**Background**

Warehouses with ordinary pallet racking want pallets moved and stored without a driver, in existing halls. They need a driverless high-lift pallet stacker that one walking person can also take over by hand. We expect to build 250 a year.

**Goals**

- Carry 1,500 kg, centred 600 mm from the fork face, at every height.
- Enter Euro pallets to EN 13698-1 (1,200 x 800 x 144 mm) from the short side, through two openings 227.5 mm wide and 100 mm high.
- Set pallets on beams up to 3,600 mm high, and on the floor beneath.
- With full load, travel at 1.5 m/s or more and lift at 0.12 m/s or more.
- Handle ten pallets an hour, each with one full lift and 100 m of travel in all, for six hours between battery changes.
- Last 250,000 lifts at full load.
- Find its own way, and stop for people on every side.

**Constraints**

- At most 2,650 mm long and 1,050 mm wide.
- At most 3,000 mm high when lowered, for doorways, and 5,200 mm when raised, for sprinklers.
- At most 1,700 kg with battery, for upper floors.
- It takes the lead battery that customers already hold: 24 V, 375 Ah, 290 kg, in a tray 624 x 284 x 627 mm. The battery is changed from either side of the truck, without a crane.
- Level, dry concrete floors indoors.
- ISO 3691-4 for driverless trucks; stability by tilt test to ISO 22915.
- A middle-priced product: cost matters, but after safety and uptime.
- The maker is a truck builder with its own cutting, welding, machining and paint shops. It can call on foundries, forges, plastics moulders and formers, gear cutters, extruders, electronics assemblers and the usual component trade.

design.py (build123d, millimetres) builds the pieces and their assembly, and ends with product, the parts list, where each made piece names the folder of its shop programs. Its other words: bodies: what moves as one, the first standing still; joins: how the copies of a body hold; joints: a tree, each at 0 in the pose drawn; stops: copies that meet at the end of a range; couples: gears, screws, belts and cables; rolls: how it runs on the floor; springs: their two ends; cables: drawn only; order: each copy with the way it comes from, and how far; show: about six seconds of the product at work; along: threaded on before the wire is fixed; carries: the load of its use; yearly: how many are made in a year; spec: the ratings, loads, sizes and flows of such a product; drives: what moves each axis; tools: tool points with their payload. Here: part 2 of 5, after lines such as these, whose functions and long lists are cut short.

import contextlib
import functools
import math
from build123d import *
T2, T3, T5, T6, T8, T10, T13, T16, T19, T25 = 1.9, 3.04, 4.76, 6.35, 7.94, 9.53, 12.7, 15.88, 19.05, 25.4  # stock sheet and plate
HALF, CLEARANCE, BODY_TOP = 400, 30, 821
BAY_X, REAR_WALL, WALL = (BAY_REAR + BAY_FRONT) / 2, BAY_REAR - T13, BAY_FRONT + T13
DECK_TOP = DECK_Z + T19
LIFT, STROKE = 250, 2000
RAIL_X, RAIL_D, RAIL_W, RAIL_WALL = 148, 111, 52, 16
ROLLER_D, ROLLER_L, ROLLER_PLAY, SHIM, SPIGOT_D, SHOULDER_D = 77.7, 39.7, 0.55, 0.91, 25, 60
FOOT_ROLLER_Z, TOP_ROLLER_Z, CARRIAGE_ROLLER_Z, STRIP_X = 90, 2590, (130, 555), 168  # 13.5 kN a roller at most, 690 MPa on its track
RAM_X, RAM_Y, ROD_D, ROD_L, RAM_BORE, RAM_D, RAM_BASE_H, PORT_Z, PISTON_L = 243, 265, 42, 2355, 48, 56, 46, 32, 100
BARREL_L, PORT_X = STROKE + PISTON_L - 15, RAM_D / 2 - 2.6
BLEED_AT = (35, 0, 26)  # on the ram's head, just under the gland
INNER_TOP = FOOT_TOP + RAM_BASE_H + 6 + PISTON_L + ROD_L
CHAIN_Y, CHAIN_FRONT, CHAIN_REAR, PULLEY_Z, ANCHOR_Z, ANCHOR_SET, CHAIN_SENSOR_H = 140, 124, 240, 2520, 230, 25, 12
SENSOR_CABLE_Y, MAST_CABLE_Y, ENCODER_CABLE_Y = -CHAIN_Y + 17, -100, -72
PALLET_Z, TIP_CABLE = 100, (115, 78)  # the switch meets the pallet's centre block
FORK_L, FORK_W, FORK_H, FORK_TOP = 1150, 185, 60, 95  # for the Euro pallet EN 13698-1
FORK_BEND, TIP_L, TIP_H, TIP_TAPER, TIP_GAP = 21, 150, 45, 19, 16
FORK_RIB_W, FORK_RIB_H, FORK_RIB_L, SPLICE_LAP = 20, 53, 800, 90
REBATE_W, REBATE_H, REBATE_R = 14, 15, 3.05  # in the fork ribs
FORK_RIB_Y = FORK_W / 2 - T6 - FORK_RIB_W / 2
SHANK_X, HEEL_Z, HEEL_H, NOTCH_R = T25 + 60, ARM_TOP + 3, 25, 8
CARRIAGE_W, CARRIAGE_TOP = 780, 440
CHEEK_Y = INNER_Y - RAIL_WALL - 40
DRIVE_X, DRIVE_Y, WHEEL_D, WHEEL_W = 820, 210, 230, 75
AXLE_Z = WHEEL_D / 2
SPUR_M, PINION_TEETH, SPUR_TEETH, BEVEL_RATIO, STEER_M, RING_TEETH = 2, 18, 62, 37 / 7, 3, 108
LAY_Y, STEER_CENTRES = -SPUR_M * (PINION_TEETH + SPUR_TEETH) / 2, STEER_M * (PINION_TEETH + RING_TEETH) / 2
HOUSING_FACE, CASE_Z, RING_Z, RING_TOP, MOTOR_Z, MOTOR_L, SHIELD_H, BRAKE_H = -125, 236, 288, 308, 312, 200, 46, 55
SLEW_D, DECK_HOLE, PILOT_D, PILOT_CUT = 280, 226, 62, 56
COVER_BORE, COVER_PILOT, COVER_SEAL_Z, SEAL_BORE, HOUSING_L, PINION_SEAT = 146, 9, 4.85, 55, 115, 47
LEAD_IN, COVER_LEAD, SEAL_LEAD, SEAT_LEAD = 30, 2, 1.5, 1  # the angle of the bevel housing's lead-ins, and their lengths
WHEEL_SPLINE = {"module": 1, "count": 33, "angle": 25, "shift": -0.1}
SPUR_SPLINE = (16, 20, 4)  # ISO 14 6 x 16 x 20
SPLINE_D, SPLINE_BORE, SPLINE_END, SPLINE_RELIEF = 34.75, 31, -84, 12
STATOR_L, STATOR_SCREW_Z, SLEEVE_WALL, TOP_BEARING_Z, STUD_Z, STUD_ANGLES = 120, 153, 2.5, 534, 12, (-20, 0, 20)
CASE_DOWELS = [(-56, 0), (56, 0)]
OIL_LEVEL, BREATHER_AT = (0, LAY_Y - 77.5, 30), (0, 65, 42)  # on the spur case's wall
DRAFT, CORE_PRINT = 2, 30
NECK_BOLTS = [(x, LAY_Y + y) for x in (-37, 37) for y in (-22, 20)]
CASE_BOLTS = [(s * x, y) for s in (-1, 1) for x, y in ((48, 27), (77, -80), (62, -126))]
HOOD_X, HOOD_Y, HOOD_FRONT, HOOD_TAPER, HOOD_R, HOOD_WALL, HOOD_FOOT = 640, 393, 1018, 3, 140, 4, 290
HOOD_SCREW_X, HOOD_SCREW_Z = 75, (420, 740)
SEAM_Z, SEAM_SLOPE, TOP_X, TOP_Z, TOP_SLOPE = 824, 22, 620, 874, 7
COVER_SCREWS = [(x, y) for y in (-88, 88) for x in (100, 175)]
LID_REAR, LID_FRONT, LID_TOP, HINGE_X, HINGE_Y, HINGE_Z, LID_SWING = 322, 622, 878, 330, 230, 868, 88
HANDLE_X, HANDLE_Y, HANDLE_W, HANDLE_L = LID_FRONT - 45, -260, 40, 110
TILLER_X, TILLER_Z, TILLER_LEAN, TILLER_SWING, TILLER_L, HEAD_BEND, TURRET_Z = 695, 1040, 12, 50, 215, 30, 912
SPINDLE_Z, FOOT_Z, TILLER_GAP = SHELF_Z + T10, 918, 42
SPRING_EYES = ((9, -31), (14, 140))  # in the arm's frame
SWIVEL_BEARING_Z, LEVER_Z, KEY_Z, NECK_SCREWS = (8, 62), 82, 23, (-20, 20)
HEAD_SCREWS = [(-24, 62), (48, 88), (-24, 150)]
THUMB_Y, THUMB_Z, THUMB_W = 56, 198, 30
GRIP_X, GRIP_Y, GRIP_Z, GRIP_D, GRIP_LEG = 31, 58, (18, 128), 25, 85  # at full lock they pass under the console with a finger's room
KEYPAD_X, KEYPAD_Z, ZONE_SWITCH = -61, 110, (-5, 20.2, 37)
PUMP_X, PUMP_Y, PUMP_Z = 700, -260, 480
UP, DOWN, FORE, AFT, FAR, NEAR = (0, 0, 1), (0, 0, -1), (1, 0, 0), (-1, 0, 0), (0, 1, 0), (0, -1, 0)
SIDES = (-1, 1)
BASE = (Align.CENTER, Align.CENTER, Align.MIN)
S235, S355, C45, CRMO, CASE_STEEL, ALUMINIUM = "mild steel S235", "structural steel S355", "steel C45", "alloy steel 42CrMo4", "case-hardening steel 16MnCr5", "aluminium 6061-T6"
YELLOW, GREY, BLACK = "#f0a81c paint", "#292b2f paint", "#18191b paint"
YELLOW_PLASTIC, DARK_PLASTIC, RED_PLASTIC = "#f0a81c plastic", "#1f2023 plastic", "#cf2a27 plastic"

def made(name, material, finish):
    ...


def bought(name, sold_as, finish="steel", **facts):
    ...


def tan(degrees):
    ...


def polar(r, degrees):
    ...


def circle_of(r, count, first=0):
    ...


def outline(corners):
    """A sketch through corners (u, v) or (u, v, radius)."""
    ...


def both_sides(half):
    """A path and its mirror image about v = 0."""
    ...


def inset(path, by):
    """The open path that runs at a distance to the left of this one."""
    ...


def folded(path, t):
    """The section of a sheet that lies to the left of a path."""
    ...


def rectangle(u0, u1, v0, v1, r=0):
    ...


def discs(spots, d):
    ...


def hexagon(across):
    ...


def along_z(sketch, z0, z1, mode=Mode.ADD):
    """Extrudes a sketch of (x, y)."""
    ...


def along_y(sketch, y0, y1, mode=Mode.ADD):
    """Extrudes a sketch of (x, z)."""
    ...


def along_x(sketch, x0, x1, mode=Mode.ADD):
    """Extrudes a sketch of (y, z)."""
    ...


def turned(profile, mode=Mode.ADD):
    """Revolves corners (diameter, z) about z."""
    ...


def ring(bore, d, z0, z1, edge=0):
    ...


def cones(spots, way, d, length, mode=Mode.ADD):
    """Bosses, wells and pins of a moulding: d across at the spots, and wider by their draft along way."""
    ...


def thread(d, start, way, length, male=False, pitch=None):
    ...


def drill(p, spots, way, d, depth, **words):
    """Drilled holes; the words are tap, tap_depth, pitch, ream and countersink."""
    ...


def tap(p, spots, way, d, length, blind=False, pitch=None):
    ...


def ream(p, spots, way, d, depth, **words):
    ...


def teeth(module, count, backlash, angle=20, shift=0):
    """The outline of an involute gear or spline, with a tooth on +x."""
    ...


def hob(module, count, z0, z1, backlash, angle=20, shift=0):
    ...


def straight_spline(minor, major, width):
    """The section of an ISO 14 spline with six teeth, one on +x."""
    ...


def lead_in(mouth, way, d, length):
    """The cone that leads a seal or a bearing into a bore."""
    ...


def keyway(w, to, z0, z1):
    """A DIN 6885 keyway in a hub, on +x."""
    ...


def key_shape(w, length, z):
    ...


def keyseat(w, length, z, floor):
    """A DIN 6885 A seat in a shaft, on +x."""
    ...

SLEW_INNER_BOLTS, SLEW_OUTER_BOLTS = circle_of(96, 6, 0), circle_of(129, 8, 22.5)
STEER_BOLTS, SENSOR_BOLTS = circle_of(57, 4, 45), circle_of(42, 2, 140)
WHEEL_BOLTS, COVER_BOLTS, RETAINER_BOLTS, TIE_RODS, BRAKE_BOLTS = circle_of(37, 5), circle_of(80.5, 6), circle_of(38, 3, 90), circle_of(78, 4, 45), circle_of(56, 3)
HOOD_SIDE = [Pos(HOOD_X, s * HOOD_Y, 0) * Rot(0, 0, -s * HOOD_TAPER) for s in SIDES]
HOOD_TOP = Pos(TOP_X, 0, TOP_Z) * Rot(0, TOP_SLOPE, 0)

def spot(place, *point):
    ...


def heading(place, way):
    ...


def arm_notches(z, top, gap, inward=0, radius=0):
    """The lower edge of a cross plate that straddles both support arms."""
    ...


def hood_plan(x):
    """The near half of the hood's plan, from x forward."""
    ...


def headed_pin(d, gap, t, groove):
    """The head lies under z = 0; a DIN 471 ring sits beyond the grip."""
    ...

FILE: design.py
@made("Ram base", S355, BLACK)
def make_ram_base():
    spigot = RAM_BORE - 0.2
    with BuildPart() as p:
        turned([(0, 0), (RAM_D - 2, 0), (RAM_D, 1), (RAM_D, RAM_BASE_H), (spigot, RAM_BASE_H), (spigot, RAM_BASE_H + 5), (RAM_BORE - 2, RAM_BASE_H + 6), (0, RAM_BASE_H + 6)])
        along_x(discs([(0, PORT_Z)], 22), PORT_X, RAM_D / 2, Mode.SUBTRACT)  # spot face
        tap(p, [(0, 0, 0)], UP, 10, 14, blind=True)
        drill(p, [(PORT_X, 0, PORT_Z)], AFT, 11.8, RAM_D / 2, tap=13.16, tap_depth=14, pitch=1.337)  # port G1/4, ISO 1179
        drill(p, [(0, 0, RAM_BASE_H + 6)], DOWN, 8, 17, countersink=20)
    return p.part


@made("Ram barrel", S355, BLACK)
def make_ram_barrel():  # a plunger ram: the oil acts on the rod, the gland seals, and this bore only guides
    with BuildPart() as p:
        ring(RAM_BORE, RAM_D, 0, BARREL_L)
    return p.part


@made("Ram head", S355, BLACK)
def make_ram_head():  # cones lead the gland's O-ring and the guide ring in
    with BuildPart() as p:
        turned([(RAM_D + 1, 0), (66, 0), (70, 2), (70, 79), (68, 80), (60, 80), (60, 55), (61, 55), (61, 50), (55.5, 50), (54, 48), (54, 30), (RAM_BORE, 20), (RAM_BORE, 10), (RAM_D + 0.2, 10), (RAM_D + 0.2, 0.4)])
        thread(60, (0, 0, 80), DOWN, 25, pitch=1.5)
        tap(p, [BLEED_AT], AFT, 8, 11, pitch=1)  # bleed port at the top of the oil room
    return p.part


@bought("Bleed valve", "hydraulic bleed valve with its own seat, taper thread DIN 158 M8 x 1, 315 bar", "zinc steel", grams=10)
def make_bleed_valve():  # drawn shut
    with BuildPart() as p:
        turned([(2.5, -7.5), (8, -7.5), (8, 1), (6, 1), (6, 13), (4, 14), (6, 16), (4, 19), (0, 19), (0, 2), (2.5, 2)])
        along_z(hexagon(11) - discs([(0, 0)], 2.5), 1, 7)
        along_z(hexagon(7), 8, 12)
        thread(8, (0, 0, 0), DOWN, 7.5, male=True, pitch=1)
    return p.part


@made("Ram gland", "ductile iron", "steel")
def make_ram_gland():  # the gap behind the rod seal is 0.08 at most
    bore, groove = ROD_D + 0.08, ROD_D + 8
    with BuildPart() as p:
        turned([(ROD_D + 1, 0), (52.5, 0), (53.94, 1), (53.94, 7), (50, 7), (50, 10.3), (53.94, 10.3), (53.94, 25), (58, 25), (60, 26), (60, 44), (57.5, 44), (57.5, 49), (70, 49), (70, 62), (68, 63),
                (groove, 63), (groove, 58), (bore, 58), (bore, 39), (groove, 39), (groove, 32), (bore, 32), (bore, 1)])
        thread(60, (0, 0, 25), UP, 19, male=True, pitch=1.5)
        drill(p, [(x, y, 63) for x, y in circle_of(30, 2)], DOWN, 5, 6)  # for a pin spanner
    return p.part


@made("Piston rod", C45, "chrome")
def make_piston_rod():
    with BuildPart() as p:
        turned([(0, 0), (ROD_D, 0), (ROD_D, ROD_L - 3), (ROD_D - 0.9, ROD_L), (0, ROD_L)])  # with a lead-in for the seals
        tap(p, [(0, 0, 0)], UP, 20, 26, blind=True, pitch=1.5)
        tap(p, [(0, 0, ROD_L)], DOWN, 12, 24, blind=True)
    return p.part


@made("Piston", "ductile iron", "steel")
def make_piston():  # has no seal: it guides the rod, keeps its guide ring well under the gland, and ends the stroke
    land, groove = RAM_BORE - 0.9, RAM_BORE - 5.4
    with BuildPart() as p:
        turned([(0, 0), (RAM_BORE - 2, 0), (land, 1), (land, 8), (groove, 8), (groove, 23), (land, 23), (land, PISTON_L), (17.6, PISTON_L),
                (17.6, PISTON_L + 5), (20, PISTON_L + 5), (20, PISTON_L + 21), (18, PISTON_L + 22), (0, PISTON_L + 22)])
        thread(20, (0, 0, PISTON_L + 22), DOWN, 17, male=True, pitch=1.5)
    return p.part


@bought("Guide ring", "split guide ring of strip 15 x 2.5, clips into its groove", "#4a4038 plastic", material="PTFE", grams=10)
def make_guide_ring():  # the oil round the rod passes through its gap
    with BuildPart() as p:
        along_z(discs([(0, 0)], RAM_BORE - 0.4) - discs([(0, 0)], RAM_BORE - 5.4) - rectangle(0, RAM_BORE, -4, 4), 0, 14.9)
    return p.part


@bought("Burst valve", "hose-burst valve union G1/4", "zinc steel", grams=60)
def make_burst_valve():
    with BuildPart() as p:
        turned([(7, -11), (13.16, -11), (13.16, 0), (19, 0), (19, 3), (14, 3), (14, 24), (7, 24)])
        along_z(hexagon(19) - discs([(0, 0)], 7), 3, 12)
        thread(13.16, (0, 0, 0), DOWN, 11, male=True, pitch=1.337)
    return p.part


@bought("Hose tee", "hydraulic tee block G3/8, 250 bar", "zinc steel", grams=450)
def make_hose_tee():
    with BuildPart() as p:
        along_y(outline([(-18, 0), (36, 0), (36, 5), (18, 5), (18, 46, 3), (-18, 46, 3)]), -24, 24)
        along_y(discs([(0, PORT_Z)], 18), -40, 40)
        along_z(discs([(28, -15), (28, 15)], 5.5), 0, 5, Mode.SUBTRACT)
    return p.part


POWER_PACK = "hydraulic power pack 24 V 3 kW: motor, gear pump 4.5 cm3, relief 15.5 MPa, check and lowering valves, 8 l tank"


@bought("Valve block", POWER_PACK, "aluminium", grams=3000)
def make_valve_block():
    with BuildPart() as p:
        along_z(rectangle(WALL - PUMP_X, 62, -58, 58, 4), -30, 30)
        along_x(discs([(-25, 0)], 36), 62, 112)  # lowering valve's coil
        along_x(Pos(28, 0) * hexagon(22), 62, 88)  # relief valve
        along_y(hexagon(22), 58, 78)
        tap(p, [(WALL - PUMP_X, y, 0) for y in (-41, 41)], FORE, 10, 21, blind=True)
    return p.part


@bought("Pump motor", POWER_PACK, "black paint", grams=12500)
def make_pump_motor():
    with BuildPart() as p:
        turned([(0, 0), (110, 0), (110, 14), (125, 14), (125, 180), (128, 180), (128, 215, 12), (0, 215)])
        along_x(discs([(-18, 160), (18, 160)], 12), 55, 72)
    return p.part


@bought("Gear pump", POWER_PACK, "aluminium", grams=1300)
def make_gear_pump():
    with BuildPart() as p:
        along_z(rectangle(-34, 34, -40, 40, 14), -80, 0)
        turned([(0, -80), (16, -80), (16, -207), (60, -207), (60, -230), (0, -230)])  # suction pipe and filter
    return p.part


@bought("Oil tank", POWER_PACK, "#e6e2d2 plastic", grams=7300)
def make_oil_tank():  # filled with 7.5 l, of which the rams draw 5.5
    with BuildPart() as p:
        along_z(rectangle(-70, 150, -95, 95, 30), -240, 0)
        along_z(rectangle(-67, 147, -92, 92, 27), -237, -3, Mode.SUBTRACT)
        along_z(discs([(0, 0)], 104), -3, 0, Mode.SUBTRACT)
        along_z(discs([(118, 60)], 36), 0, 18)  # filler and breather
    return p.part


# ---------------------------------------------------------------- carriage and forks

@made("Carriage plate", S355, BLACK)
def make_carriage_plate():
    w, foot = CARRIAGE_W / 2, FORK_TOP - FORK_H
    with BuildPart() as p:
        along_x(outline([(-300, foot), *arm_notches(foot, FORK_TOP - T6, 6, radius=NOTCH_R), (300, foot), (w, 110, 20), (w, CARRIAGE_TOP, 40), (-w, CARRIAGE_TOP, 40), (-w, 110, 20)]), 0, T25)
        along_x(rectangle(-100, 100, 290, 390, 30), 0, T25, Mode.SUBTRACT)
        drill(p, [(T25, 0, PALLET_Z)], AFT, 22, T25, countersink=25)
        drill(p, [(T25, s * TIP_CABLE[0], TIP_CABLE[1]) for s in SIDES], AFT, 6, T25, countersink=8)
        tap(p, [(0, 0, PALLET_Z + z) for z in (-43, 43)], FORE, 5, 10, blind=True)
    return p.part


@made("Carriage cheek", S355, BLACK)
def make_carriage_cheek():
    top = INNER_TOP - STROKE - 14  # room to set the chains
    with BuildPart() as p:
        along_y(outline([(T25, HEEL_Z + HEEL_H), (SHANK_X, HEEL_Z + HEEL_H), (SHANK_X, HEEL_Z), (182, HEEL_Z, 15), (182, top, 15), (112, top, 15), (62, CARRIAGE_TOP + 10, 30), (T25, CARRIAGE_TOP - 10)]), -T25 / 2, T25 / 2)
        ream(p, [(RAIL_X - s * ROLLER_PLAY, -T25 / 2, z) for s, z in zip(SIDES, CARRIAGE_ROLLER_Z)], FAR, SPIGOT_D, T25)
    return p.part


@made("Fork shank", S355, BLACK)
def make_fork_shank():  # stands behind the plate in line with a fork rib, and carries the fork's moment up it
    foot, top, z = FORK_TOP - FORK_H, CARRIAGE_TOP - 10, TIP_CABLE[1]
    with BuildPart() as p:
        along_y(outline([(T25, foot), (SHANK_X, foot, 25), (SHANK_X, 200, 100), (T25 + 20, top, 10), (T25, top)]), -T19 / 2, T19 / 2)
        along_y(rectangle(0, T25 + 20, z - 15, z + 5, 9), -T19, T19, Mode.SUBTRACT)  # way for the tip sensor's cable
    return p.part


@made("Heel bar", S355, BLACK)
def make_heel_bar():  # bridges the notch, and takes the pull of the fork's top to both shanks
    with BuildPart() as p:
        along_y(rectangle(T25, SHANK_X, 0, HEEL_H), T19 / 2 - FORK_RIB_Y, FORK_RIB_Y - T19 / 2)
    return p.part


@made("Anchor bar", S355, BLACK)
def make_anchor_bar():
    with BuildPart() as p:
        Box(60, 2 * (CHEEK_Y - T25), 30, align=BASE)
        drill(p, [(0, s * CHAIN_Y, 30) for s in SIDES], DOWN, 17, 30)
        tap(p, [(0, MAST_CABLE_Y, 30)], DOWN, 16, 30, pitch=1.5)  # cable gland EN 62444
    return p.part


TIP_SCREWS = [(-FORK_L + 55, y) for y in (-13, 13)]


@made("Fork", S355, BLACK)
def make_fork():  # welded right through at its root, where the bevel isn't drawn
    w, nose, lip, flank = FORK_W / 2, TIP_L - FORK_L, FORK_BEND + 4, TIP_L - 14
    corners = {s: Pos(nose - TIP_GAP, s * w) * Rot(0, 0, s * TIP_TAPER) for s in SIDES}
    rear, front = (spot(corners[1], x, -lip, 0) for x in (0, -flank))
    with BuildPart() as p:
        along_x(folded([(w, -FORK_H), (w, 0, FORK_BEND), (-w, 0, FORK_BEND), (-w, -FORK_H)], T6), nose, 0)
        along_y(outline([(nose, -FORK_H), (nose + 180, -FORK_H), (nose, -TIP_H)]), -w, w, Mode.SUBTRACT)
        along_z(outline(both_sides([(nose, rear.Y), (rear.X, rear.Y), (front.X, front.Y), (-FORK_L, 18, 10)])), -T6, 0)
        for s, corner in corners.items():  # the tip's flanges run in from the full width, and lead the pallet on
            extrude(corner * (Plane.YZ * folded([(0, -TIP_H), (0, 0, FORK_BEND), (-s * lip, 0)][::s], T6)), flank, dir=heading(corner, AFT))
        along_z(discs([((nose + rear.X) / 2, s * rear.Y) for s in SIDES], nose - rear.X), -T6, 0, Mode.SUBTRACT)  # the bend reliefs end round
        drill(p, [(x, y, 0) for x, y in TIP_SCREWS], DOWN, 5.5, T6, countersink=11.2)
    return p.part


@made("Fork rib", S355, BLACK)
def make_fork_rib():  # welded to the fork's top and flange; its rebate clears the bend and is the cable's duct
    w, step = FORK_RIB_W / 2, FORK_RIB_W / 2 - REBATE_W
    with BuildPart() as p:
        along_x(outline([(-w, 0), (-w, -FORK_RIB_H), (w, -FORK_RIB_H), (w, -REBATE_H), (step, -REBATE_H, REBATE_R), (step, 0)]), -FORK_RIB_L / 2, FORK_RIB_L / 2)
    return p.part


@made("Tip splice", S355, BLACK)
def make_tip_splice():  # welded inside the flanges of blade and tip, it closes the gap between them
    corner = Pos(TIP_L - FORK_L - TIP_GAP, FORK_W / 2) * Rot(0, 0, TIP_TAPER)
    kink, end = corner.position, spot(corner, -SPLICE_LAP, 0, 0)
    flange = [(kink.X + TIP_GAP + SPLICE_LAP, kink.Y), (kink.X, kink.Y), (end.X, end.Y)]
    back, middle, front = inset(flange, T6 + FORK_RIB_W)
    with BuildPart() as p:
        along_z(outline([*inset(flange, T6), (*front, 12), (*middle, 100), (*back, 12)]), -T19 / 2, T19 / 2)
    return p.part


@bought("Tip sensor", "fork-tip light sensor 24 V in a steel shoe", "black plastic", grams=250)
def make_tip_sensor():
    with BuildPart() as p:
        along_y(outline([(-45, 0), (-45, -10, 3), (40, -28, 3), (40, 0)]), -21, 21)
        tap(p, [(0, y, 0) for x, y in TIP_SCREWS], DOWN, 5, 11.5, blind=True)
    return p.part


# ---------------------------------------------------------------- drive unit

def housing_outline(less, stock):
    """The bevel housing seen along the axle; its neck points to -y."""
    with BuildSketch(mode=Mode.PRIVATE) as s:
        Circle(89 - less)
        add(rectangle(less - 53, 53 - less, AXLE_Z - CASE_Z - (stock + 3 - less if stock else 0), 0))
        fillet(s.vertices().filter_by_position(Axis.Y, -89, -1), 10 + less)
    return s.sketch


def hollowed(outside, room):
    with BuildPart() as p:
        add(outside)
        add(room, mode=Mode.SUBTRACT)
    return p.part


def bevel_housing_bodies(stock=0):
    """The casting's outside, and its core with the print; z runs along the axle from the cover's face, and stock lies on the machined faces."""
    with BuildPart() as outside:
        loft([Plane.XY.offset(z) * housing_outline(z * tan(DRAFT), stock) for z in (-stock, 80)])
        revolve(Plane.XZ * outline([(0, 79), (54, 79), (54, 80), (46, 80, 5), (46 - (35 + stock) * tan(DRAFT), HOUSING_L + stock), (0, HOUSING_L + stock)]), Axis.Z)
    with BuildPart() as core:
        revolve(Plane.XZ * outline([(0, -CORE_PRINT), (67, -CORE_PRINT), (71 + stock * tan(DRAFT), -stock), (71 - 70 * tan(DRAFT), 70, 4), (45, 70, 3), (45 - (9 + stock) * tan(DRAFT), 61 - stock), (0, 61 - stock)]), Axis.Z)
    return outside.part, core.part


@made("Bevel housing", "cast iron", GREY)
def make_bevel_housing():
    top = AXLE_Z - CASE_Z
    with BuildPart() as p:
        add(hollowed(*bevel_housing_bodies()))
        along_z(discs([(0, 0)], COVER_BORE), 0, COVER_PILOT + 1, Mode.SUBTRACT)  # the cover's pilot
        turned([(0, 61), (63, 61), (62, 61.5), (62, 105), (SEAL_BORE, 105), (SEAL_BORE, HOUSING_L), (0, HOUSING_L)], Mode.SUBTRACT)  # bearing and seal seats
        along_y(discs([(0, LAY_Y - HOUSING_FACE)], PINION_SEAT), top, top + 44, Mode.SUBTRACT)
        lead_in((0, 0, 0), UP, COVER_BORE, COVER_LEAD)
        lead_in((0, 0, HOUSING_L), DOWN, SEAL_BORE, SEAL_LEAD)
        lead_in((0, top, LAY_Y - HOUSING_FACE), FAR, PINION_SEAT, SEAT_LEAD)
        along_y(discs([(0, LAY_Y - HOUSING_FACE)], 40), top, top + 56, Mode.SUBTRACT)
        tap(p, [(x, y, 0) for x, y in COVER_BOLTS], UP, 6, 12, blind=True)
        tap(p, [(x, y, 61) for x, y in RETAINER_BOLTS], UP, 5, 11, blind=True)
        tap(p, [(x, top, y - HOUSING_FACE) for x, y in NECK_BOLTS], FAR, 10, 21, blind=True)
    return p.part


def case_outline(big, small):
    """The hull of two circles, about the bevel pinion and the motor."""
    lean = math.degrees(math.asin((big - small) / -LAY_Y))
    (bx, by), (sx, sy) = polar(big, lean), polar(small, lean)
    with BuildSketch(mode=Mode.PRIVATE) as s:
        with BuildLine():
            ThreePointArc((-bx, LAY_Y + by), (0, LAY_Y - big), (bx, LAY_Y + by))
            Line((bx, LAY_Y + by), (sx, sy))
            ThreePointArc((sx, sy), (0, small), (-sx, sy))
            Line((-sx, sy), (-bx, LAY_Y + by))
        make_face()
    return s.sketch


def spur_case_bodies(stock=0):
    """The casting's outside, and its core with the print."""
    h = RING_Z - CASE_Z
    less = lambda z: (h - z) * tan(DRAFT)
    with BuildPart() as outside:
        loft([Plane.XY.offset(z) * case_outline(78 - less(z), 65 - less(z)) for z in (-stock, h + stock)])
        with Locations(*[(x, y, -stock) for x, y in CASE_BOLTS if y < 0]):
            Cone(11 - less(-stock), 11 - less(h + stock), h + 2 * stock, align=BASE)
    with BuildPart() as core:
        loft([Plane.XY.offset(z) * case_outline(68 - d, 44 - d) for z, d in ((12, less(12)), (h + stock, less(h + stock)), (h + CORE_PRINT, 4))], ruled=True)
        fillet(core.faces().sort_by(Axis.Z)[0].edges(), 3)
    return outside.part, core.part


@made("Spur case", "cast iron", GREY)
def make_spur_case():
    with BuildPart() as p:
        add(hollowed(*spur_case_bodies()))
        along_z(discs([(0, LAY_Y)], 47.1), 0, 4, Mode.SUBTRACT)  # pilots on the pinion's bearing
        along_z(discs([(0, LAY_Y)], 40), 0, 12, Mode.SUBTRACT)
        drill(p, [(x, y, 12) for x, y in NECK_BOLTS], DOWN, 11, 12, countersink=22.4)
        tap(p, [(x, y, RING_Z - CASE_Z) for x, y in CASE_BOLTS], DOWN, 8, 17, blind=True)
        ream(p, [(x, y, RING_Z - CASE_Z) for x, y in CASE_DOWELS], DOWN, 7.98, 12)
        tap(p, [OIL_LEVEL], FAR, 10, 11, pitch=1)
        tap(p, [BREATHER_AT], NEAR, 10, 22, pitch=1)
    return p.part


@made("Gear cover", ALUMINIUM, "aluminium")
def make_gear_cover():  # its O-ring lies beyond the housing's lead-in
    pilot, (low, high) = COVER_BORE - 0.1, (COVER_SEAL_Z + s * 1.65 for s in SIDES)
    with BuildPart() as p:
        turned([(0, -8), (174, -8), (176, -7), (176, 0), (pilot, 0), (pilot, low), (142, low), (142, high), (pilot, high), (pilot, COVER_PILOT - 1), (144.5, COVER_PILOT), (130, COVER_PILOT), (130, 1), (0, 1)])
        drill(p, [(x, y, -8) for x, y in COVER_BOLTS], UP, 6.6, 8)
        tap(p, [(0, 54, -8)], UP, 10, 9, pitch=1)  # drain plug
    return p.part


@made("Bearing retainer", S235, "steel")
def make_bearing_retainer():
    with BuildPart() as p:
        along_z(discs([(0, 0)], 88), 0, T3)
        along_z(discs([(0, 0)], 56) + discs(RETAINER_BOLTS, 5.5), 0, T3, Mode.SUBTRACT)
    return p.part


@made("Wheel shaft", CRMO, "steel")
def make_wheel_shaft():  # the spline's flanks bear 22 MPa at 400 Nm; the land beyond the hob's relief centres the crown wheel
    land = SPLINE_END + SPLINE_RELIEF
    with BuildPart() as p:
        turned([(0, -109), (32, -109), (SPLINE_D, -107.5), (SPLINE_D, SPLINE_END), (30, SPLINE_END), (30, land), (SPLINE_D, land), (34.98, land + 0.5), (34.98, -65), (35.01, -64),
                (35.01, -20), (39, -20), (40, -19), (40, -7), (99, -7), (100, -6.5), (100, 4.5), (99, 5), (39.95, 5), (39.95, 14), (38, 15), (0, 15)])
        hob(z0=-109, z1=SPLINE_END, backlash=0.03, **WHEEL_SPLINE)
        tap(p, [(x, y, 5) for x, y in WHEEL_BOLTS], DOWN, 10, 12)
        tap(p, [(0, 0, -109)], UP, 10, 25, blind=True)
    return p.part


@made("Shaft washer", S355, "steel")
def make_shaft_washer():
    with BuildPart() as p:
        along_z(discs([(0, 0)], 48), 0, T10)
        drill(p, [(0, 0, 0)], UP, 11, T10, countersink=22.4)
    return p.part


@made("Wheel centre", "ductile iron", GREY)
def make_wheel_centre():
    w = WHEEL_W / 2
    with BuildPart() as p:
        turned([(41, 5), (150, 5), (150, -w), (168, -w), (170.3, 2 - w), (170.3, w - 2), (168, w), (150, w), (150, 20), (40, 20), (40, 5.5)])
        drill(p, [(x, y, 20) for x, y in WHEEL_BOLTS], DOWN, 11, 15)
    return p.part


TYRE = "press-on tyre 230 x 75 x 170, polyurethane on a steel band"


@bought("Tyre band", TYRE, material=S235, grams=1600)
def make_tyre_band():  # its free bore of 170 is 0.3 tight on the centre; drawn nearly as stretched
    return plain_ring(170.21, 180, WHEEL_W)


@bought("Drive tyre", TYRE, "#b8722c rubber", grams=1400)
def make_drive_tyre():
    with BuildPart() as p:
        turned(both_sides([(180, -WHEEL_W / 2), (WHEEL_D, -WHEEL_W / 2, 8)]))
    return p.part


BEVEL_SET = "spiral bevel reducer set 7:37, lapped pair with splined shank and hub"


@bought("Crown wheel", BEVEL_SET, grams=2000)
def make_crown_wheel():  # its hub comes broached for the wheel shaft's spline
    with BuildPart() as p:
        turned([(33, -110), (132, -110), (136, -100), (136, -94), (94, -89.6), (90, -96), (54, -96), (54, -70), (43, -70), (43, -65), (36, -65), (35, -65.5),
                (35, SPLINE_END + 3), (SPLINE_BORE, SPLINE_END + 1), (SPLINE_BORE, -109)])
        along_z(teeth(backlash=0, **WHEEL_SPLINE), -110, SPLINE_END + 3, Mode.SUBTRACT)
    return p.part


@bought("Bevel pinion", BEVEL_SET, grams=300)
def make_bevel_pinion():
    with BuildPart() as p:
        turned([(0, 162), (18, 162), (28, 186), (28, 190.5), (20.01, 190.5), (20.01, 239), (15.98, 239), (15.98, 273), (16, 273), (16, 284), (0, 284)])
        along_z(straight_spline(15.98, 19.7, 3.96), 239, 271)  # ISO 14 6 x 16 x 20
        thread(16, (0, 0, 284), DOWN, 11, male=True, pitch=1.5)
    return p.part


def gear_blank(bore, module, count, width):
    turned([(bore + 1, 0), (module * (count + 2), 0), (module * (count + 2), width), (bore + 1, width), (bore, width - 0.5), (bore, 0.5)])


@made("Spur wheel", CASE_STEEL, "steel")
def make_spur_wheel():
    d = SPUR_M * (SPUR_TEETH + 2)
    with BuildPart() as p:
        turned([(17, -14), (28, -14), (28, 0), (d, 0), (d, 20), (17, 20), (16, 19.5), (16, -13.5)])
        hob(SPUR_M, SPUR_TEETH, 0, 20, 0.1)
        along_z(straight_spline(*SPUR_SPLINE), -14, 20, Mode.SUBTRACT)  # centred on its ground bore; the flanks bear 33 MPa at 76 Nm
    return p.part


@made("Motor pinion", CASE_STEEL, "steel")
def make_motor_pinion():
    with BuildPart() as p:
        gear_blank(16, SPUR_M, PINION_TEETH, 22)
        hob(SPUR_M, PINION_TEETH, 0, 22, 0.1)
        keyway(5, 10.3, 0, 22)
    return p.part


@made("Steering pinion", CASE_STEEL, "steel")
def make_steering_pinion():
    with BuildPart() as p:
        gear_blank(20, STEER_M, PINION_TEETH, 22)
        hob(STEER_M, PINION_TEETH, 0, 22, 0.15)
        keyway(6, 12.8, 0, 22)
    return p.part


@made("Sensor pinion", "acetal (POM)", "white plastic")
def make_sensor_pinion():  # keyed to the encoder's shaft, between its shoulder and a circlip
    d = STEER_M * (PINION_TEETH + 2)
    with BuildPart() as p:
        turned([(0, 0), (d, 0), (d, 16), (28, 16), (28, 28), (0, 28)])
        hob(STEER_M, PINION_TEETH, 0, 16, 0.15)
        ream(p, [(0, 0, 28)], DOWN, 12, 29, countersink=13)
        keyway(4, 7.8, 0, 28)
    return p.part


@made("Ring gear", CRMO, "steel")
def make_ring_gear():  # also the gearbox's lid and the motor's lower shield
    h, d = RING_TOP - RING_Z, STEER_M * (RING_TEETH + 2)
    with BuildPart() as p:
        turned([(41, 0), (d, 0), (d, h), (169.95, h), (169.95, h + 3.5), (169, h + 4), (134.95, h + 4), (134.95, h + 11), (133, h + 12), (53, h + 12), (51.98, h + 11.5), (51.98, h - 3), (40, h - 3), (40, 1)])
        hob(STEER_M, RING_TEETH, 0, h, 0.15)
        drill(p, [(x, y, h) for x, y in CASE_BOLTS if y < 0], DOWN, 9, h, countersink=17.92)
        drill(p, [(x, y, h + 12) for x, y in CASE_BOLTS if y > 0], DOWN, 9, h + 12, countersink=17.92)
        tap(p, [(x, y, h) for x, y in SLEW_INNER_BOLTS], DOWN, 8, h)
        tap(p, [(x, y, h + 4) for x, y in TIE_RODS], DOWN, 6, 14, blind=True)
        ream(p, [(x, y, 0) for x, y in CASE_DOWELS], UP, 8.02, 12, countersink=9)
    return p.part


@made("Motor shaft", CRMO, "steel")
def make_motor_shaft():
    top = [(d, TOP_BEARING_Z + z) for d, z in ((27, 0), (20.01, 0), (20.01, 13.5), (19, 14), (16.98, 14), (16.98, 51), (16, 52), (11.98, 52), (11.98, 115.5), (11, 116), (0, 116))]
    with BuildPart() as p:
        turned([(0, 250), (15, 250), (15.98, 250.5), (15.98, 251.9), (15.2, 251.9), (15.2, 253), (15.98, 253), (15.98, 275), (23.5, 275), (24.98, 277), (24.98, 304), (25.01, 305), (25.01, 320), (29.5, 320), (29.5, 351), (30.03, 352),
                (30.03, 472), (36, 472), (36, 480), (27, 480), *top])
        keyseat(5, 16, 264, 5)
        keyseat(5, 16, TOP_BEARING_Z + 38, 5.5)
    return p.part


@made("Motor housing", S355, BLACK)
def make_motor_housing():  # steel grows as the stator does, so the fit holds when hot
    fins = [c for z in range(50, 150, 10) for c in ((148, z), (142, z), (142, z + 5), (148, z + 5))]
    with BuildPart() as p:
        turned([(136, 0), (148, 0), *fins, (148, MOTOR_L), (136, MOTOR_L), (135, MOTOR_L - 1), (135, 1)])
        tap(p, [(74, 0, STATOR_SCREW_Z)], AFT, 8, 7)
    return p.part


@made("Stator sleeve", S235, "steel")
def make_stator_sleeve():  # the shoulder that the stator stands on
    return plain_ring(134 - 2 * SLEEVE_WALL, 134, (MOTOR_L - STATOR_L) / 2 - 8)


@made("Motor shield", ALUMINIUM, "aluminium")
def make_motor_shield():  # its hollow takes the winding's leads; the upper bearing floats in it under a wave washer
    seat = TOP_BEARING_Z - MOTOR_Z - MOTOR_L
    with BuildPart() as p:
        turned([(124, -8), (133, -8), (134.95, -7), (134.95, 0), (172, 0), (172, SHIELD_H - 1), (170, SHIELD_H), (40, SHIELD_H), (40, seat + 16), (47.01, seat + 16), (47.01, seat + 0.5), (48, seat), (124, seat)])
        drill(p, [(x, y, SHIELD_H) for x, y in TIE_RODS], DOWN, 6.6, SHIELD_H)
        tap(p, [(x, y, SHIELD_H) for x, y in BRAKE_BOLTS], DOWN, 6, 13, blind=True)
        for angle in STUD_ANGLES:
            tap(p, [(*polar(86, angle), STUD_Z)], (*polar(-1, angle), 0), 16, 25, pitch=1.5)
    return p.part


MOTOR_KIT = "frameless induction motor 135 x 120, 24 V 2.8 kW 2600 rpm"


@bought("Traction stator", MOTOR_KIT, "copper", material="electrical steel M400-50A", grams=9500)
def make_traction_stator():
    h = STATOR_L / 2
    with BuildPart() as p:
        turned(both_sides([(80, -h), (88, -h), (88, -h - 22, 6), (126, -h - 22, 6), (126, -h), (135.05, -h)]))
        along_z(rectangle(64, 70, -4.05, 4.05), -h, h, Mode.SUBTRACT)  # keyway for the housing's set screw
    return p.part


@bought("Traction rotor", MOTOR_KIT, grams=4100)
def make_traction_rotor():
    with BuildPart() as p:
        turned(both_sides([(30, -60), (54, -60), (54, -70), (77, -70), (77, -60), (79.3, -60)]))
    return p.part


@bought("Motor stud", "insulated feed-through terminal stud M8 in a bush M16 x 1.5, 200 A, 400 A peak", "black plastic", grams=55)
def make_motor_stud():
    with BuildPart() as p:
        turned([(0, -36), (8, -36), (8, -24), (16, -24), (16, 0), (8, 0), (8, 24), (0, 24)])
        along_z(hexagon(19), 0, 8)
        along_z(hexagon(13), 14, 21)
        thread(16, (0, 0, 0), DOWN, 24, male=True, pitch=1.5)
    return p.part


BRAKE = "spring-applied brake 24 V 25 W, 20 Nm"


@bought("Brake magnet", BRAKE, "zinc steel", grams=3300)
def make_brake_magnet():
    with BuildPart() as p:
        turned([(40, 0), (126, 0), (126, 6), (122, 6), (122, 16), (126, 16), (126, BRAKE_H, 2), (40, BRAKE_H), (40, 16.1), (98, 16.1), (98, 5.9), (40, 5.9)])
        along_z(discs(BRAKE_BOLTS, 6.6), 0, BRAKE_H, Mode.SUBTRACT)
        tap(p, [(0, y, BRAKE_H) for y in (-36, 36)], DOWN, 5, 10, blind=True)
    return p.part


@bought("Brake disc", BRAKE, "#4a4038 plastic", grams=300)
def make_brake_disc():
    with BuildPart() as p:
        turned([(17, 4), (34, 4), (34, 6), (95, 6), (95, 16), (34, 16), (34, 24), (17, 24)])
        keyway(5, 10.8, 4, 24)
    return p.part


def encoder_case(bore):
    with BuildPart() as p:
        along_z(rectangle(-9, 9, -43, 43, 6), 0, 5)
        ring(0, 56, 0, 26, 1)
        along_x(discs([(0, 15)], 12), 20, 38)
        along_z(discs([(0, 0)], bore) + discs([(0, -36), (0, 36)], 5.5), 0, 26, Mode.SUBTRACT)
    return p.part


def plain_ring(bore, d, width, edge=0):
    with BuildPart() as p:
        ring(bore, d, 0, width, edge)
    return p.part


@bought("Motor encoder", "two-channel safety encoder, hollow shaft 12, 24 V", "black plastic", grams=180)
def make_motor_encoder():
    return encoder_case(20.1)


def encoder_hub(bore, d):
    with BuildPart() as p:
        turned([(bore, 2), (d, 2), (d, 26.5), (bore + 14, 26.5), (bore + 14, 36), (bore, 36)])
        tap(p, [(bore / 2 + 7, 0, 31)], AFT, 4, 7.5)
    return p.part


@bought("Motor encoder hub", "two-channel safety encoder, hollow shaft 12, 24 V", grams=50)
def make_motor_encoder_hub():
    return encoder_hub(12, 20)


@bought("Tiller sensor", "two-channel angle encoder, hollow shaft 25, 24 V", "black plastic", grams=160)
def make_tiller_sensor():
    return encoder_case(32.1)


@bought("Tiller sensor hub", "two-channel angle encoder, hollow shaft 25, 24 V", grams=40)
def make_tiller_sensor_hub():
    return encoder_hub(25, 32)


SLEW = "sealed four-point slewing ball bearing 170 x 280 x 32"


@bought("Slewing inner ring", SLEW, grams=3600)
def make_slewing_inner_ring():
    with BuildPart() as p:
        turned([(170, 0), (224, 0), (224, 11), (234, 16), (224, 21), (224, 28), (170, 28)])
        along_z(discs(SLEW_INNER_BOLTS, 9), 0, 28, Mode.SUBTRACT)
    return p.part


@bought("Slewing outer ring", SLEW, grams=4600)
def make_slewing_outer_ring():
    with BuildPart() as p:
        turned([(224.1, 4), (SLEW_D, 4), (SLEW_D, 32), (224.1, 32), (224.1, 21), (234.1, 16), (224.1, 11)])
        tap(p, [(x, y, 32) for x, y in SLEW_OUTER_BOLTS], DOWN, 8, 18, blind=True)
    return p.part


STEER_MOTOR = "steering motor 24 V 300 W 3000 rpm with planetary gearbox 35:1 and encoder"


@bought("Steering motor", STEER_MOTOR, "black paint", grams=6000)
def make_steering_motor():
    with BuildPart() as p:
        along_z(rectangle(-50, 50, -50, 50, 10), 0, 12)
        turned([(0, 30), (26.1, 30), (26.1, -30), (PILOT_D - 2, -30), (PILOT_D - 0.04, -29), (PILOT_D - 0.04, 0), (81, 0), (81, 85), (72, 85), (72, 92), (90, 92), (90, 205, 5), (60, 205), (60, 230, 5), (0, 230)])
        along_z(discs([(0, 0)], 16), 230, 240)
        along_z(discs([(0, 0)], 26.1) + discs(STEER_BOLTS, 9), 0, 12, Mode.SUBTRACT)
    return p.part


@bought("Steering output", STEER_MOTOR, grams=400)
def make_steering_output():  # z = 0 is the pinion's lower face
    top = DECK_TOP + 29.9 - RING_Z - 1
    with BuildPart() as p:
        turned([(0, -4), (19.98, -4), (19.98, -1.3), (19, -1.3), (19, 0), (19.98, 0), (19.98, 22), (26, 22), (26, top), (0, top)])
        along_x(key_shape(5.98, 18, 11), 8, 12.5)
    return p.part


ANGLE_SENSOR = "two-channel absolute multi-turn steering encoder with keyed shaft 12, 24 V CAN"


@bought("Steering sensor", ANGLE_SENSOR, "aluminium", grams=300)
def make_steering_sensor():
    with BuildPart() as p:
        turned([(0, 20), (16.08, 20), (16.08, -25), (36, -25), (36, -6), (PILOT_D - 2, -6), (PILOT_D - 0.04, -5), (PILOT_D - 0.04, 0), (96, 0), (96, 5), (56, 5), (56, 40, 3), (12, 40), (12, 50), (0, 50)])
        along_z(discs(SENSOR_BOLTS, 5.5), 0, 5, Mode.SUBTRACT)
    return p.part


@bought("Steering sensor shaft", ANGLE_SENSOR, grams=50)
def make_steering_sensor_shaft():  # z = 0 is the pinion's lower face
    top = DECK_TOP + 19.9 - RING_Z - 2
    with BuildPart() as p:
        turned([(0, -3.5), (11, -3.5), (11.96, -3), (11.96, -1.1), (11.5, -1.1), (11.5, 0), (11.96, 0), (11.96, 28.2), (16, 28.2), (16, top), (0, top)])
        along_x(key_shape(3.98, 22, 14), 3.5, 7.5)  # key DIN 6885 4 x 4 x 22
    return p.part

# ---------------------------------------------------------------- covers

@made("Hood", "ABS", YELLOW_PLASTIC)
def make_hood():  # draped hot over a form, with a sunk front; it draws off forward
    plan = both_sides([*hood_plan(HOOD_X), (HOOD_FRONT, -228, 30), (HOOD_FRONT - 18, -190, 30)])
    with BuildPart() as p:
        along_z(folded(plan, HOOD_WALL), HOOD_FOOT, BODY_TOP)
        along_y(outline([(650, BODY_TOP), (692, 329, 52), (862, 301), (866, HOOD_FOOT), (1100, HOOD_FOOT), (1100, 733), (876, 733), (672, BODY_TOP)]), -HALF, HALF, Mode.INTERSECT)
        along_z(outline(both_sides([(878, -240), (946, -428), (1100, -428)])), 714, BODY_TOP, Mode.SUBTRACT)  # under the hood top
        for z in range(340, 460, 24):
            along_x(rectangle(-140, 140, z, z + 8, 3.5), 980, 1020, Mode.SUBTRACT)  # cooling slots
        for side in HOOD_SIDE:
            extrude(side * (Plane.XZ * discs([(HOOD_SCREW_X, z) for z in HOOD_SCREW_Z], 7)), 10, both=True, mode=Mode.SUBTRACT)
    return p.part


SPINDLE_HOLE = Pos(TILLER_X, 0, TOP_Z - (TILLER_X - TOP_X) * tan(TOP_SLOPE) - HOOD_WALL / 2) * Rot(0, SEAM_SLOPE, 0)
SPINDLE_SLOT = 40  # lets the hood top slide out with the tiller in place
HOOD_SEAM = Plane(Pos(HOOD_X, 0, SEAM_Z) * Rot(0, SEAM_SLOPE, 0))


def hood_top_body(under):
    """The hood top's shape, so far under its outer face."""
    with BuildPart() as p:
        plan = outline(inset(both_sides(hood_plan(540)), under - HOOD_WALL - 1.5))
        extrude(Pos(155 * tan(12), 0, 560) * plan, 400, dir=(-tan(12), 0, 1))  # leans back
        split(bisect_by=Plane(HOOD_TOP).offset(-under), keep=Keep.BOTTOM)
        fillet(p.faces().sort_by(Axis.Z)[-1].edges().sort_by(Axis.X)[1:], 45 - under)
    return p.part


@made("Hood top", "ABS", YELLOW_PLASTIC)
def make_hood_top():
    with BuildPart() as p:
        add(hood_top_body(0))
        add(hood_top_body(HOOD_WALL), mode=Mode.SUBTRACT)
        split(bisect_by=HOOD_SEAM)
        split(bisect_by=Plane(HOOD_SEAM.from_local_coords((-44, 0, 0)), z_dir=HOOD_SEAM.x_dir))
        extrude(SPINDLE_HOLE * (discs([(0, 0)], SPINDLE_SLOT) + rectangle(-120, 0, -SPINDLE_SLOT / 2, SPINDLE_SLOT / 2)), 45, both=True, mode=Mode.SUBTRACT)
        drill(p, [spot(HOOD_TOP, x, y, 0) for x, y in COVER_SCREWS], heading(HOOD_TOP, DOWN), 7, HOOD_WALL + 1)
    return p.part


def domed(rows, under=0):
    """A smooth body through rows of (place, half length, half width), so far under its outer face."""
    with BuildPart() as p:
        for place, a, b in rows:
            with BuildSketch(Plane(place).offset(-under)):
                Ellipse(a - 0.8 * under, b - 0.8 * under)
        loft()
    return p.part


def top_cover_bodies():
    """The cover's outside and the room in it, on the hood top's face."""
    crown = HOOD_TOP.inverse() * Pos(TILLER_X, 0, TURRET_Z)
    rows = [(Pos(150, 0, 0), 146, 138), (Pos(114, 0, 26) * Rot(0, -2, 0), 106, 108), (crown * Pos(10, 0, 0), 69, 70)]
    with BuildPart() as outside:
        add(domed(rows))
        cones([(x, y, 3) for x, y in COVER_SCREWS], UP, 12, 60, Mode.SUBTRACT)
    with BuildPart() as room:
        add(domed(rows, 2.5))
        cones([(x, y, -5) for x, y in COVER_SCREWS], UP, 17, 60, Mode.SUBTRACT)
        cones([(x, y, 4) for x, y in COVER_SCREWS], DOWN, 5.5, 6)
        cones([spot(crown, 1, 0, 8)], DOWN, 38, 20)
    return outside.part, room.part


@made("Top cover", "ABS", DARK_PLASTIC)
def make_top_cover():
    return hollowed(*top_cover_bodies())


def handle_outline(more):
    w, length = HANDLE_W / 2 + more, HANDLE_L / 2 + more
    return rectangle(-w, w, -length, length, 6 + more)


@bought("Lid handle", "snap-in recessed pull handle 110 x 40, 28 deep", YELLOW_PLASTIC, material="PA6", grams=35)
def make_lid_handle():  # z = 0 is the lid's top
    with BuildPart() as p:
        along_z(handle_outline(0), -28, 0)
        along_z(handle_outline(5), 0, 2)
        along_z(handle_outline(-2), -26, 0, Mode.SUBTRACT)
        along_z(rectangle(2 - HANDLE_W / 2, HANDLE_W / 2 - 13, 2 - HANDLE_L / 2, HANDLE_L / 2 - 2, 4), 0, 2, Mode.SUBTRACT)  # leaves a lip for the fingers
        for s in SIDES:
            along_y(outline([(s * (HANDLE_W / 2 + x), -T2 - z) for x, z in ((0, 0.05), (0.7, 0.05), (0, 5))]), -15, 15)  # barbs
    return p.part


@made("Battery lid", S235, YELLOW)
def make_battery_lid():  # about its hinge
    w, top, foot = HALF + 2.5, LID_TOP - HINGE_Z, BODY_TOP + 3 - HINGE_Z
    with BuildPart() as p:
        along_x(folded([(w, foot), (w, top, 46), (-w, top, 46), (-w, foot)], T2), LID_REAR - HINGE_X, LID_FRONT - HINGE_X)
        along_z(discs([(12, s * HINGE_Y + y) for s in SIDES for y in (-18, 18)], 5.5), 0, top, Mode.SUBTRACT)
        along_z(Pos(HANDLE_X - HINGE_X, HANDLE_Y) * handle_outline(0.2), 0, top, Mode.SUBTRACT)
    return p.part


@made("Lid foot", S235, YELLOW)
def make_lid_foot():  # the shut lid stands on the side plates by these
    with BuildPart() as p:
        Box(160, 8, 10, align=BASE)
    return p.part


@bought("Hinge base", "torque hinge 60 mm, 4 Nm", "black paint", grams=120)
def make_hinge_base():
    with BuildPart() as p:
        along_y(outline([(-20, -40), (-15, -40), (-15, -22), (4, -22), (4, -16), (-20, -16)]), -30, 30)
        along_y(rectangle(-4, 4, -18, 0) + discs([(0, 0)], 12), -12, 12)
        along_y(discs([(0, 0)], 6), -30, 30)
        along_x(discs([(-18, -30), (18, -30)], 5.5), -20, -15, Mode.SUBTRACT)
    return p.part


@bought("Hinge leaf", "torque hinge 60 mm, 4 Nm", "black paint", grams=80)
def make_hinge_leaf():
    top = LID_TOP - T2 - HINGE_Z
    with BuildPart() as p:
        along_y(rectangle(0, 30, top - 6, top) + discs([(0, 0)], 12), -30, 30)
        along_y(rectangle(-8, 8, -8, 10), -12.05, 12.05, Mode.SUBTRACT)
        along_y(discs([(0, 0)], 6.04), -30, 30, Mode.SUBTRACT)
        tap(p, [(12, y, top) for y in (-18, 18)], DOWN, 5, 6)
    return p.part


# ---------------------------------------------------------------- tiller

SWIVEL_STOPS = [(-16, s * 39) for s in SIDES]
HINGE_STOPS = [spot(Rot(0, TILLER_LEAN, 0), -41, 0, 24), spot(Rot(0, TILLER_LEAN + TILLER_SWING, 0), 41, 0, 24)]
SPRING_FOOT = spot(Rot(0, TILLER_LEAN, 0), SPRING_EYES[0][0], 0, SPRING_EYES[0][1])
TILLER_HEEL, TILLER_MITRE = -18, 35
SHROUD_SCREWS = [(x, -55) for x in (-14, 14)]


@made("Spindle housing", ALUMINIUM, "aluminium")
def make_spindle_housing():
    floor, top = SWIVEL_BEARING_Z[0], SWIVEL_BEARING_Z[1] + 12
    with BuildPart() as p:
        turned([(40, 0), (107, 0), (108, 0.5), (108, 79), (106, 80), (48, 80), (46.98, 79.5), (46.98, top + 1.85), (49.5, top + 1.85), (49.5, top), (46.98, top), (46.98, floor), (40, floor)])  # groove DIN 472
        tap(p, [(x, y, 0) for x, y in circle_of(45, 4, 45)], UP, 8, 18, blind=True)
        ream(p, [(x, y, 80) for x, y in SWIVEL_STOPS], DOWN, 11.97, 29)
    return p.part


@made("Spindle spacer", ALUMINIUM, "aluminium")
def make_spindle_spacer():
    return plain_ring(41, 46.8, SWIVEL_BEARING_Z[1] - SWIVEL_BEARING_Z[0] - 12, 0.5)


@made("Tiller spindle", S355, "steel")
def make_tiller_spindle():  # hollow for the tiller's cable
    seat, shoulder = round(FOOT_Z - SPINDLE_Z, 2), SWIVEL_BEARING_Z[1] + 12
    with BuildPart() as p:
        turned([(12, -47), (24, -47), (24.98, -46), (24.98, 6.7), (23.9, 6.7), (23.9, 8), (25.01, 8), (25.01, shoulder), (31.5, shoulder), (31.5, seat), (24.98, seat), (24.98, seat + 44), (24, seat + 45), (12, seat + 45)])
        keyseat(8, 36, seat + KEY_Z, 8.5)
    return p.part


@made("Swivel lever", S355, "steel")
def make_swivel_lever():  # meets the stop pins
    with BuildPart() as p:
        along_z(discs([(0, 0)], 50) + rectangle(0, 48, -10, 10, 3) - discs([(0, 0)], 31.8), 0, T10)
    return p.part


@made("Tiller foot", S355, BLACK)
def make_tiller_foot():
    with BuildPart() as p:
        Box(50, TILLER_GAP, 46, align=BASE)
        tap(p, [(25, 0, z) for z in (12, 34)], AFT, 8, 14)
        ream(p, [(0, 0, 46)], DOWN, 25, 46)
        keyway(8, 15.8, 0, 46)
    return p.part


@made("Tiller cheek", S355, BLACK)
def make_tiller_cheek():  # about the hinge; its vane covers the zone switch only between the two braking zones
    vane = [(*polar(r, angle), 2) for r, angle in ((22, 43), (44, 43), (44, 77), (24, 77))]
    with BuildPart() as p:
        along_y(outline([(-20, -112), (20, -112), (51, -37, 8), (51, -14, 8), *vane, (-18, 43, 8), (-46, 43, 10), (-46, 10, 8)]), -T5 / 2, T5 / 2)
        ream(p, [(0, -T5 / 2, 0)], FAR, 12, T5)
        ream(p, [at + (0, -T5 / 2, 0) for at in HINGE_STOPS], FAR, 11.98, T5)
        ream(p, [SPRING_FOOT + (0, -T5 / 2, 0)], FAR, 5.98, T5)
        tap(p, [(x, -T5 / 2, z) for x, z in SHROUD_SCREWS], FAR, 5, T5)
    return p.part


@made("Tiller pin", CRMO, "steel")
def make_tiller_pin():
    return headed_pin(12, TILLER_GAP, T5, 11.5)


@made("Tiller arm", S355, BLACK)
def make_tiller_arm():
    with BuildPart() as p:
        along_z(rectangle(-35, 35, -20, 20, 8) - rectangle(-32, 32, -17, 17, 5), -60, TILLER_L - 15)
        split(bisect_by=Plane((0, 0, TILLER_HEEL), z_dir=(-tan(TILLER_MITRE), 0, 1)))
        ream(p, [(0, -20, 0)], FAR, 14, 40)
        ream(p, [(SPRING_EYES[1][0], -20, SPRING_EYES[1][1])], FAR, 5.98, 40)
        drill(p, [(x, -20, TILLER_L - 42) for x in NECK_SCREWS], FAR, 7, 40)  # rivet nuts M5
        tap(p, [(ZONE_SWITCH[0], 20, ZONE_SWITCH[2])], NEAR, 8, 3, pitch=1)
    return p.part


@bought("Zone switch", "inductive safety switch M8 x 1, 24 V, PL d", grams=12)
def make_zone_switch():  # the truck brakes with the tiller upright or right down
    thread(8, (0, 0, 0), DOWN, 22, male=True, pitch=1)
    return plain_ring(0, 8, -22)


def half_body(rows, side=1, under=0):
    """Half of a smooth body through rows of (place, depth, width, corner radius), drafted from its parting on y = 0."""
    with BuildPart() as p:
        sections = []
        for place, depth, width, r in rows:
            a, h, foot = depth / 2 - under, width / 2 - under, -bool(under)
            sections.append(place * outline([(s * (a - y * tan(DRAFT)), side * y, radius) for s, y, radius in ((-1, foot, 0), (1, foot, 0), (1, h, r - under), (-1, h, r - under))]))
        loft(sections)
    return p.part


def end_face(z, way, side=1):
    """A drafted end of such a half; the body lies toward way along z."""
    return Plane((0, 0, z), z_dir=(0, -side * tan(1), way))


def notch(half_width, depth, side=1):
    return outline([(-half_width - 0.5, -side), (half_width + 0.5, -side), (half_width, side * depth), (-half_width, side * depth)])


def shroud_bodies():
    foot, cheek = TURRET_Z + 3 - TILLER_Z, 21 + T5
    rows = [(Pos(0, 0, z), *sizes) for z, *sizes in ((foot - 2, 124, 122, 55), (-70, 120, 100, 38), (-10, 116, 80, 20), (54, 104, 70, 14))]
    with BuildPart() as outside:
        add(half_body(rows))
        split(bisect_by=end_face(foot, 1))
        split(bisect_by=end_face(48, -1))
        cones([(x, cheek + 3, z) for x, z in SHROUD_SCREWS], FAR, 11, 50, Mode.SUBTRACT)
    with BuildPart() as room:
        add(half_body(rows, under=3))
        split(bisect_by=end_face(45, -1))
        cones([(x, cheek, z) for x, z in SHROUD_SCREWS], FAR, 16, 50, Mode.SUBTRACT)
        cones([(x, cheek + 4, z) for x, z in SHROUD_SCREWS], NEAR, 5.5, 6)
        along_x(outline([(-1, -43), (22, -42), (22, 60), (-1, 60)]), -80, 80)  # the arm's slot
    return outside.part, room.part


@made("Tiller shroud", "ABS", DARK_PLASTIC)
def make_tiller_shroud():  # one of two like halves, about the hinge
    return hollowed(*shroud_bodies())


NECK = Rot(0, -HEAD_BEND, 0)
HEAD_ROWS = [(NECK * Pos(0, 0, -66), 80, 49, 10), (NECK * Pos(0, 0, -32), 86, 55, 13), (Pos(3, 0, 16) * Rot(0, -HEAD_BEND / 2, 0), 108, 72, 22), (Pos(12, 0, 70), 136, 92, 28), (Pos(13, 0, 150), 132, 104, 30), (Pos(0, 0, 233), 78, 94, 22)]


def keypad_seat(side, under=0):
    """Half of the flat boss that carries the keypad."""
    with BuildPart() as p:
        loft([Plane.XZ.offset(-side * y) * rectangle(KEYPAD_X + less, -35, KEYPAD_Z - 34 + less, KEYPAD_Z + 34 - less) for y, less in ((-bool(under), under), (22 - under, under + 0.4))])
    return p.part


def head_bodies(side):
    """Outside and room of one half of the tiller's head; the near half takes the screws' heads."""
    out, back = (0, side, 0), (0, -side, 0)
    at = lambda spots, y: [(x, side * y, z) for x, z in spots]
    neck = [(p.X, p.Z) for p in (spot(NECK, x, 0, -42) for x in NECK_SCREWS)]
    thumb, grips, floor = [(0, THUMB_Z)], [(GRIP_X, z) for z in GRIP_Z], 3 if side < 0 else 15
    with BuildPart() as outside:
        add(half_body(HEAD_ROWS, side))
        add(keypad_seat(side))
        split(bisect_by=Plane(NECK * end_face(-62, 1, side).location))
        split(bisect_by=end_face(229, -1, side))
        cones(at(grips, GRIP_Y), back, 30, 45)
        for spots, y, d in ((neck, 23, 11), (thumb, 23, 24), (HEAD_SCREWS, floor, 9.5 if side < 0 else 6)):
            cones(at(spots, y), out, d, 60, Mode.SUBTRACT)
    with BuildPart() as room:
        add(half_body(HEAD_ROWS, side, 3))
        add(keypad_seat(side, 3))
        split(bisect_by=end_face(226, -1, side))
        cones(at(grips, GRIP_Y - 3), back, 24, 45)
        along_z(notch(15.2, 20.2, side), 220, 232)
        along_x(Pos(0, KEYPAD_Z) * Rot(0, 0, -90) * notch(24.2, 12.2, side), KEYPAD_X - 2, KEYPAD_X + 6)
        for spots, y, d in ((neck, 20, 16), (thumb, 20, 29), (HEAD_SCREWS, -2, 14 if side < 0 else 9.5)):
            cones(at(spots, y), out, d, 60, Mode.SUBTRACT)
        for spots, y, d, length in ((neck, 24, 5.5, 6), (thumb, 24, 8.4, 6), ([(8.5, THUMB_Z)], 24, 3.1, 6), (grips, GRIP_Y + 1, 8.5, 6), (HEAD_SCREWS, floor + 1, 4.6 if side < 0 else 2.9, floor + 2)):
            cones(at(spots, y), back, d, length)
    return outside.part, room.part


@made("Near head half", "PA6-GF30", DARK_PLASTIC)
def make_near_head_half():
    return hollowed(*head_bodies(-1))


@made("Far head half", "PA6-GF30", DARK_PLASTIC)
def make_far_head_half():
    return hollowed(*head_bodies(1))


@made("Loop grip", "aluminium 6061-T4", BLACK)
def make_loop_grip():
    r = (GRIP_Z[1] - GRIP_Z[0]) / 2
    with BuildPart() as p:
        with BuildLine(Plane.YZ) as loop:
            Line((-r, 0), (-r, GRIP_LEG))
            ThreePointArc((-r, GRIP_LEG), (0, GRIP_LEG + r), (r, GRIP_LEG))
            Line((r, GRIP_LEG), (r, 0))
        sweep(discs([(0, -r)], GRIP_D), loop.wire())
        tap(p, [(0, s * r, 0) for s in SIDES], UP, 8, 20, blind=True)
    return p.part


THROTTLE = "self-centring travel switch 24 V with through shaft"


@bought("Travel switch", THROTTLE, "black plastic", grams=70)
def make_travel_switch():
    with BuildPart() as p:
        along_z(rectangle(-20, 20, -17, 17, 4) - discs([(0, 0)], 8.1), -20, 20)
        along_z(discs([(8.5, 0)], 3), -23, 23)  # pegs that clock it
    return p.part


@bought("Travel shaft", THROTTLE, grams=60)
def make_travel_shaft():
    end = THUMB_Y + THUMB_W - 5
    with BuildPart() as p:
        ring(0, 8, -end, end, 0.5)
        for s in SIDES:
            along_z(rectangle(3, 5, -4, 4), *sorted((s * THUMB_Y, s * end)), Mode.SUBTRACT)
            tap(p, [(0, 0, s * end)], (0, 0, -s), 3, 8, blind=True)
    return p.part


def thumb_wheel_bodies():
    rows = [(Pos(0, 0, z), a, b) for z, a, b in ((0, 33, 20), (16, 30, 18), (THUMB_W, 22, 14))]
    with BuildPart() as outside:
        add(domed(rows))
        cones([(0, 0, THUMB_W - 3)], UP, 7.5, 4, Mode.SUBTRACT)
    with BuildPart() as room:
        add(domed(rows, 2.6))
        cones([(0, 0, -3)], UP, 12, 40, Mode.SUBTRACT)
        loft([Pos(0, 0, z) * (discs([(0, 0)], d) - rectangle(d / 2 - 1, 5, -5, 5)) for z, d in ((-1, 8.55), (THUMB_W - 5, 8.05))])  # D seat
        cones([(0, 0, THUMB_W)], DOWN, 3.3, 6)
    return outside.part, room.part


@made("Thumb wheel", "PA6-GF30", "#6f7378 plastic")
def make_thumb_wheel():
    return hollowed(*thumb_wheel_bodies())


@bought("Belly button", "tiller belly switch with red cap, 24 V", RED_PLASTIC, grams=110)
def make_belly_button():
    with BuildPart() as p:
        along_y(outline([(-36, 0), (36, 0), (36, 52, 30), (-36, 52, 30)]), -48, 48)
        fillet([e for e in p.edges() if abs(e.center().Y) > 47 and e.center().Z > 1], 14)
        along_z(rectangle(-15, 15, -20, 20), -4.1, 0)
        along_z(rectangle(-19, 19, -24, 24), -10, -4.1)
    return p.part


@bought("Tiller keypad", "tiller keypad with lift, lower and horn keys, 24 V", "#6f7378 plastic", grams=50)
def make_tiller_keypad():  # the halves of the head close round its neck
    with BuildPart() as p:
        along_z(rectangle(-31, 31, -19, 19, 6), 0, 3)
        along_z(discs([(12, -9), (12, 9)], 15) + rectangle(-22, -8, -13, 13, 5), 3, 6)
        along_z(rectangle(-24, 24, -12, 12), -3.5, 0)
        along_z(rectangle(-28, 28, -16, 16), -12, -3.5)
    return p.part


SPRING_L = math.dist(*SPRING_EYES)


@bought("Gas spring", "gas spring 6/15, stroke 40, 400 N", "black paint", grams=90)
def make_gas_spring():
    with BuildPart() as p:
        turned([(0, 4), (6, 4), (6, 80), (15, 80), (15, SPRING_L - 14), (6, SPRING_L - 12), (6, SPRING_L - 4), (0, SPRING_L - 4)])
        along_y(discs([(0, 0), (0, SPRING_L)], 13), -5, 5)
        along_y(discs([(0, 0), (0, SPRING_L)], 6.1), -5, 5, Mode.SUBTRACT)
    return p.part
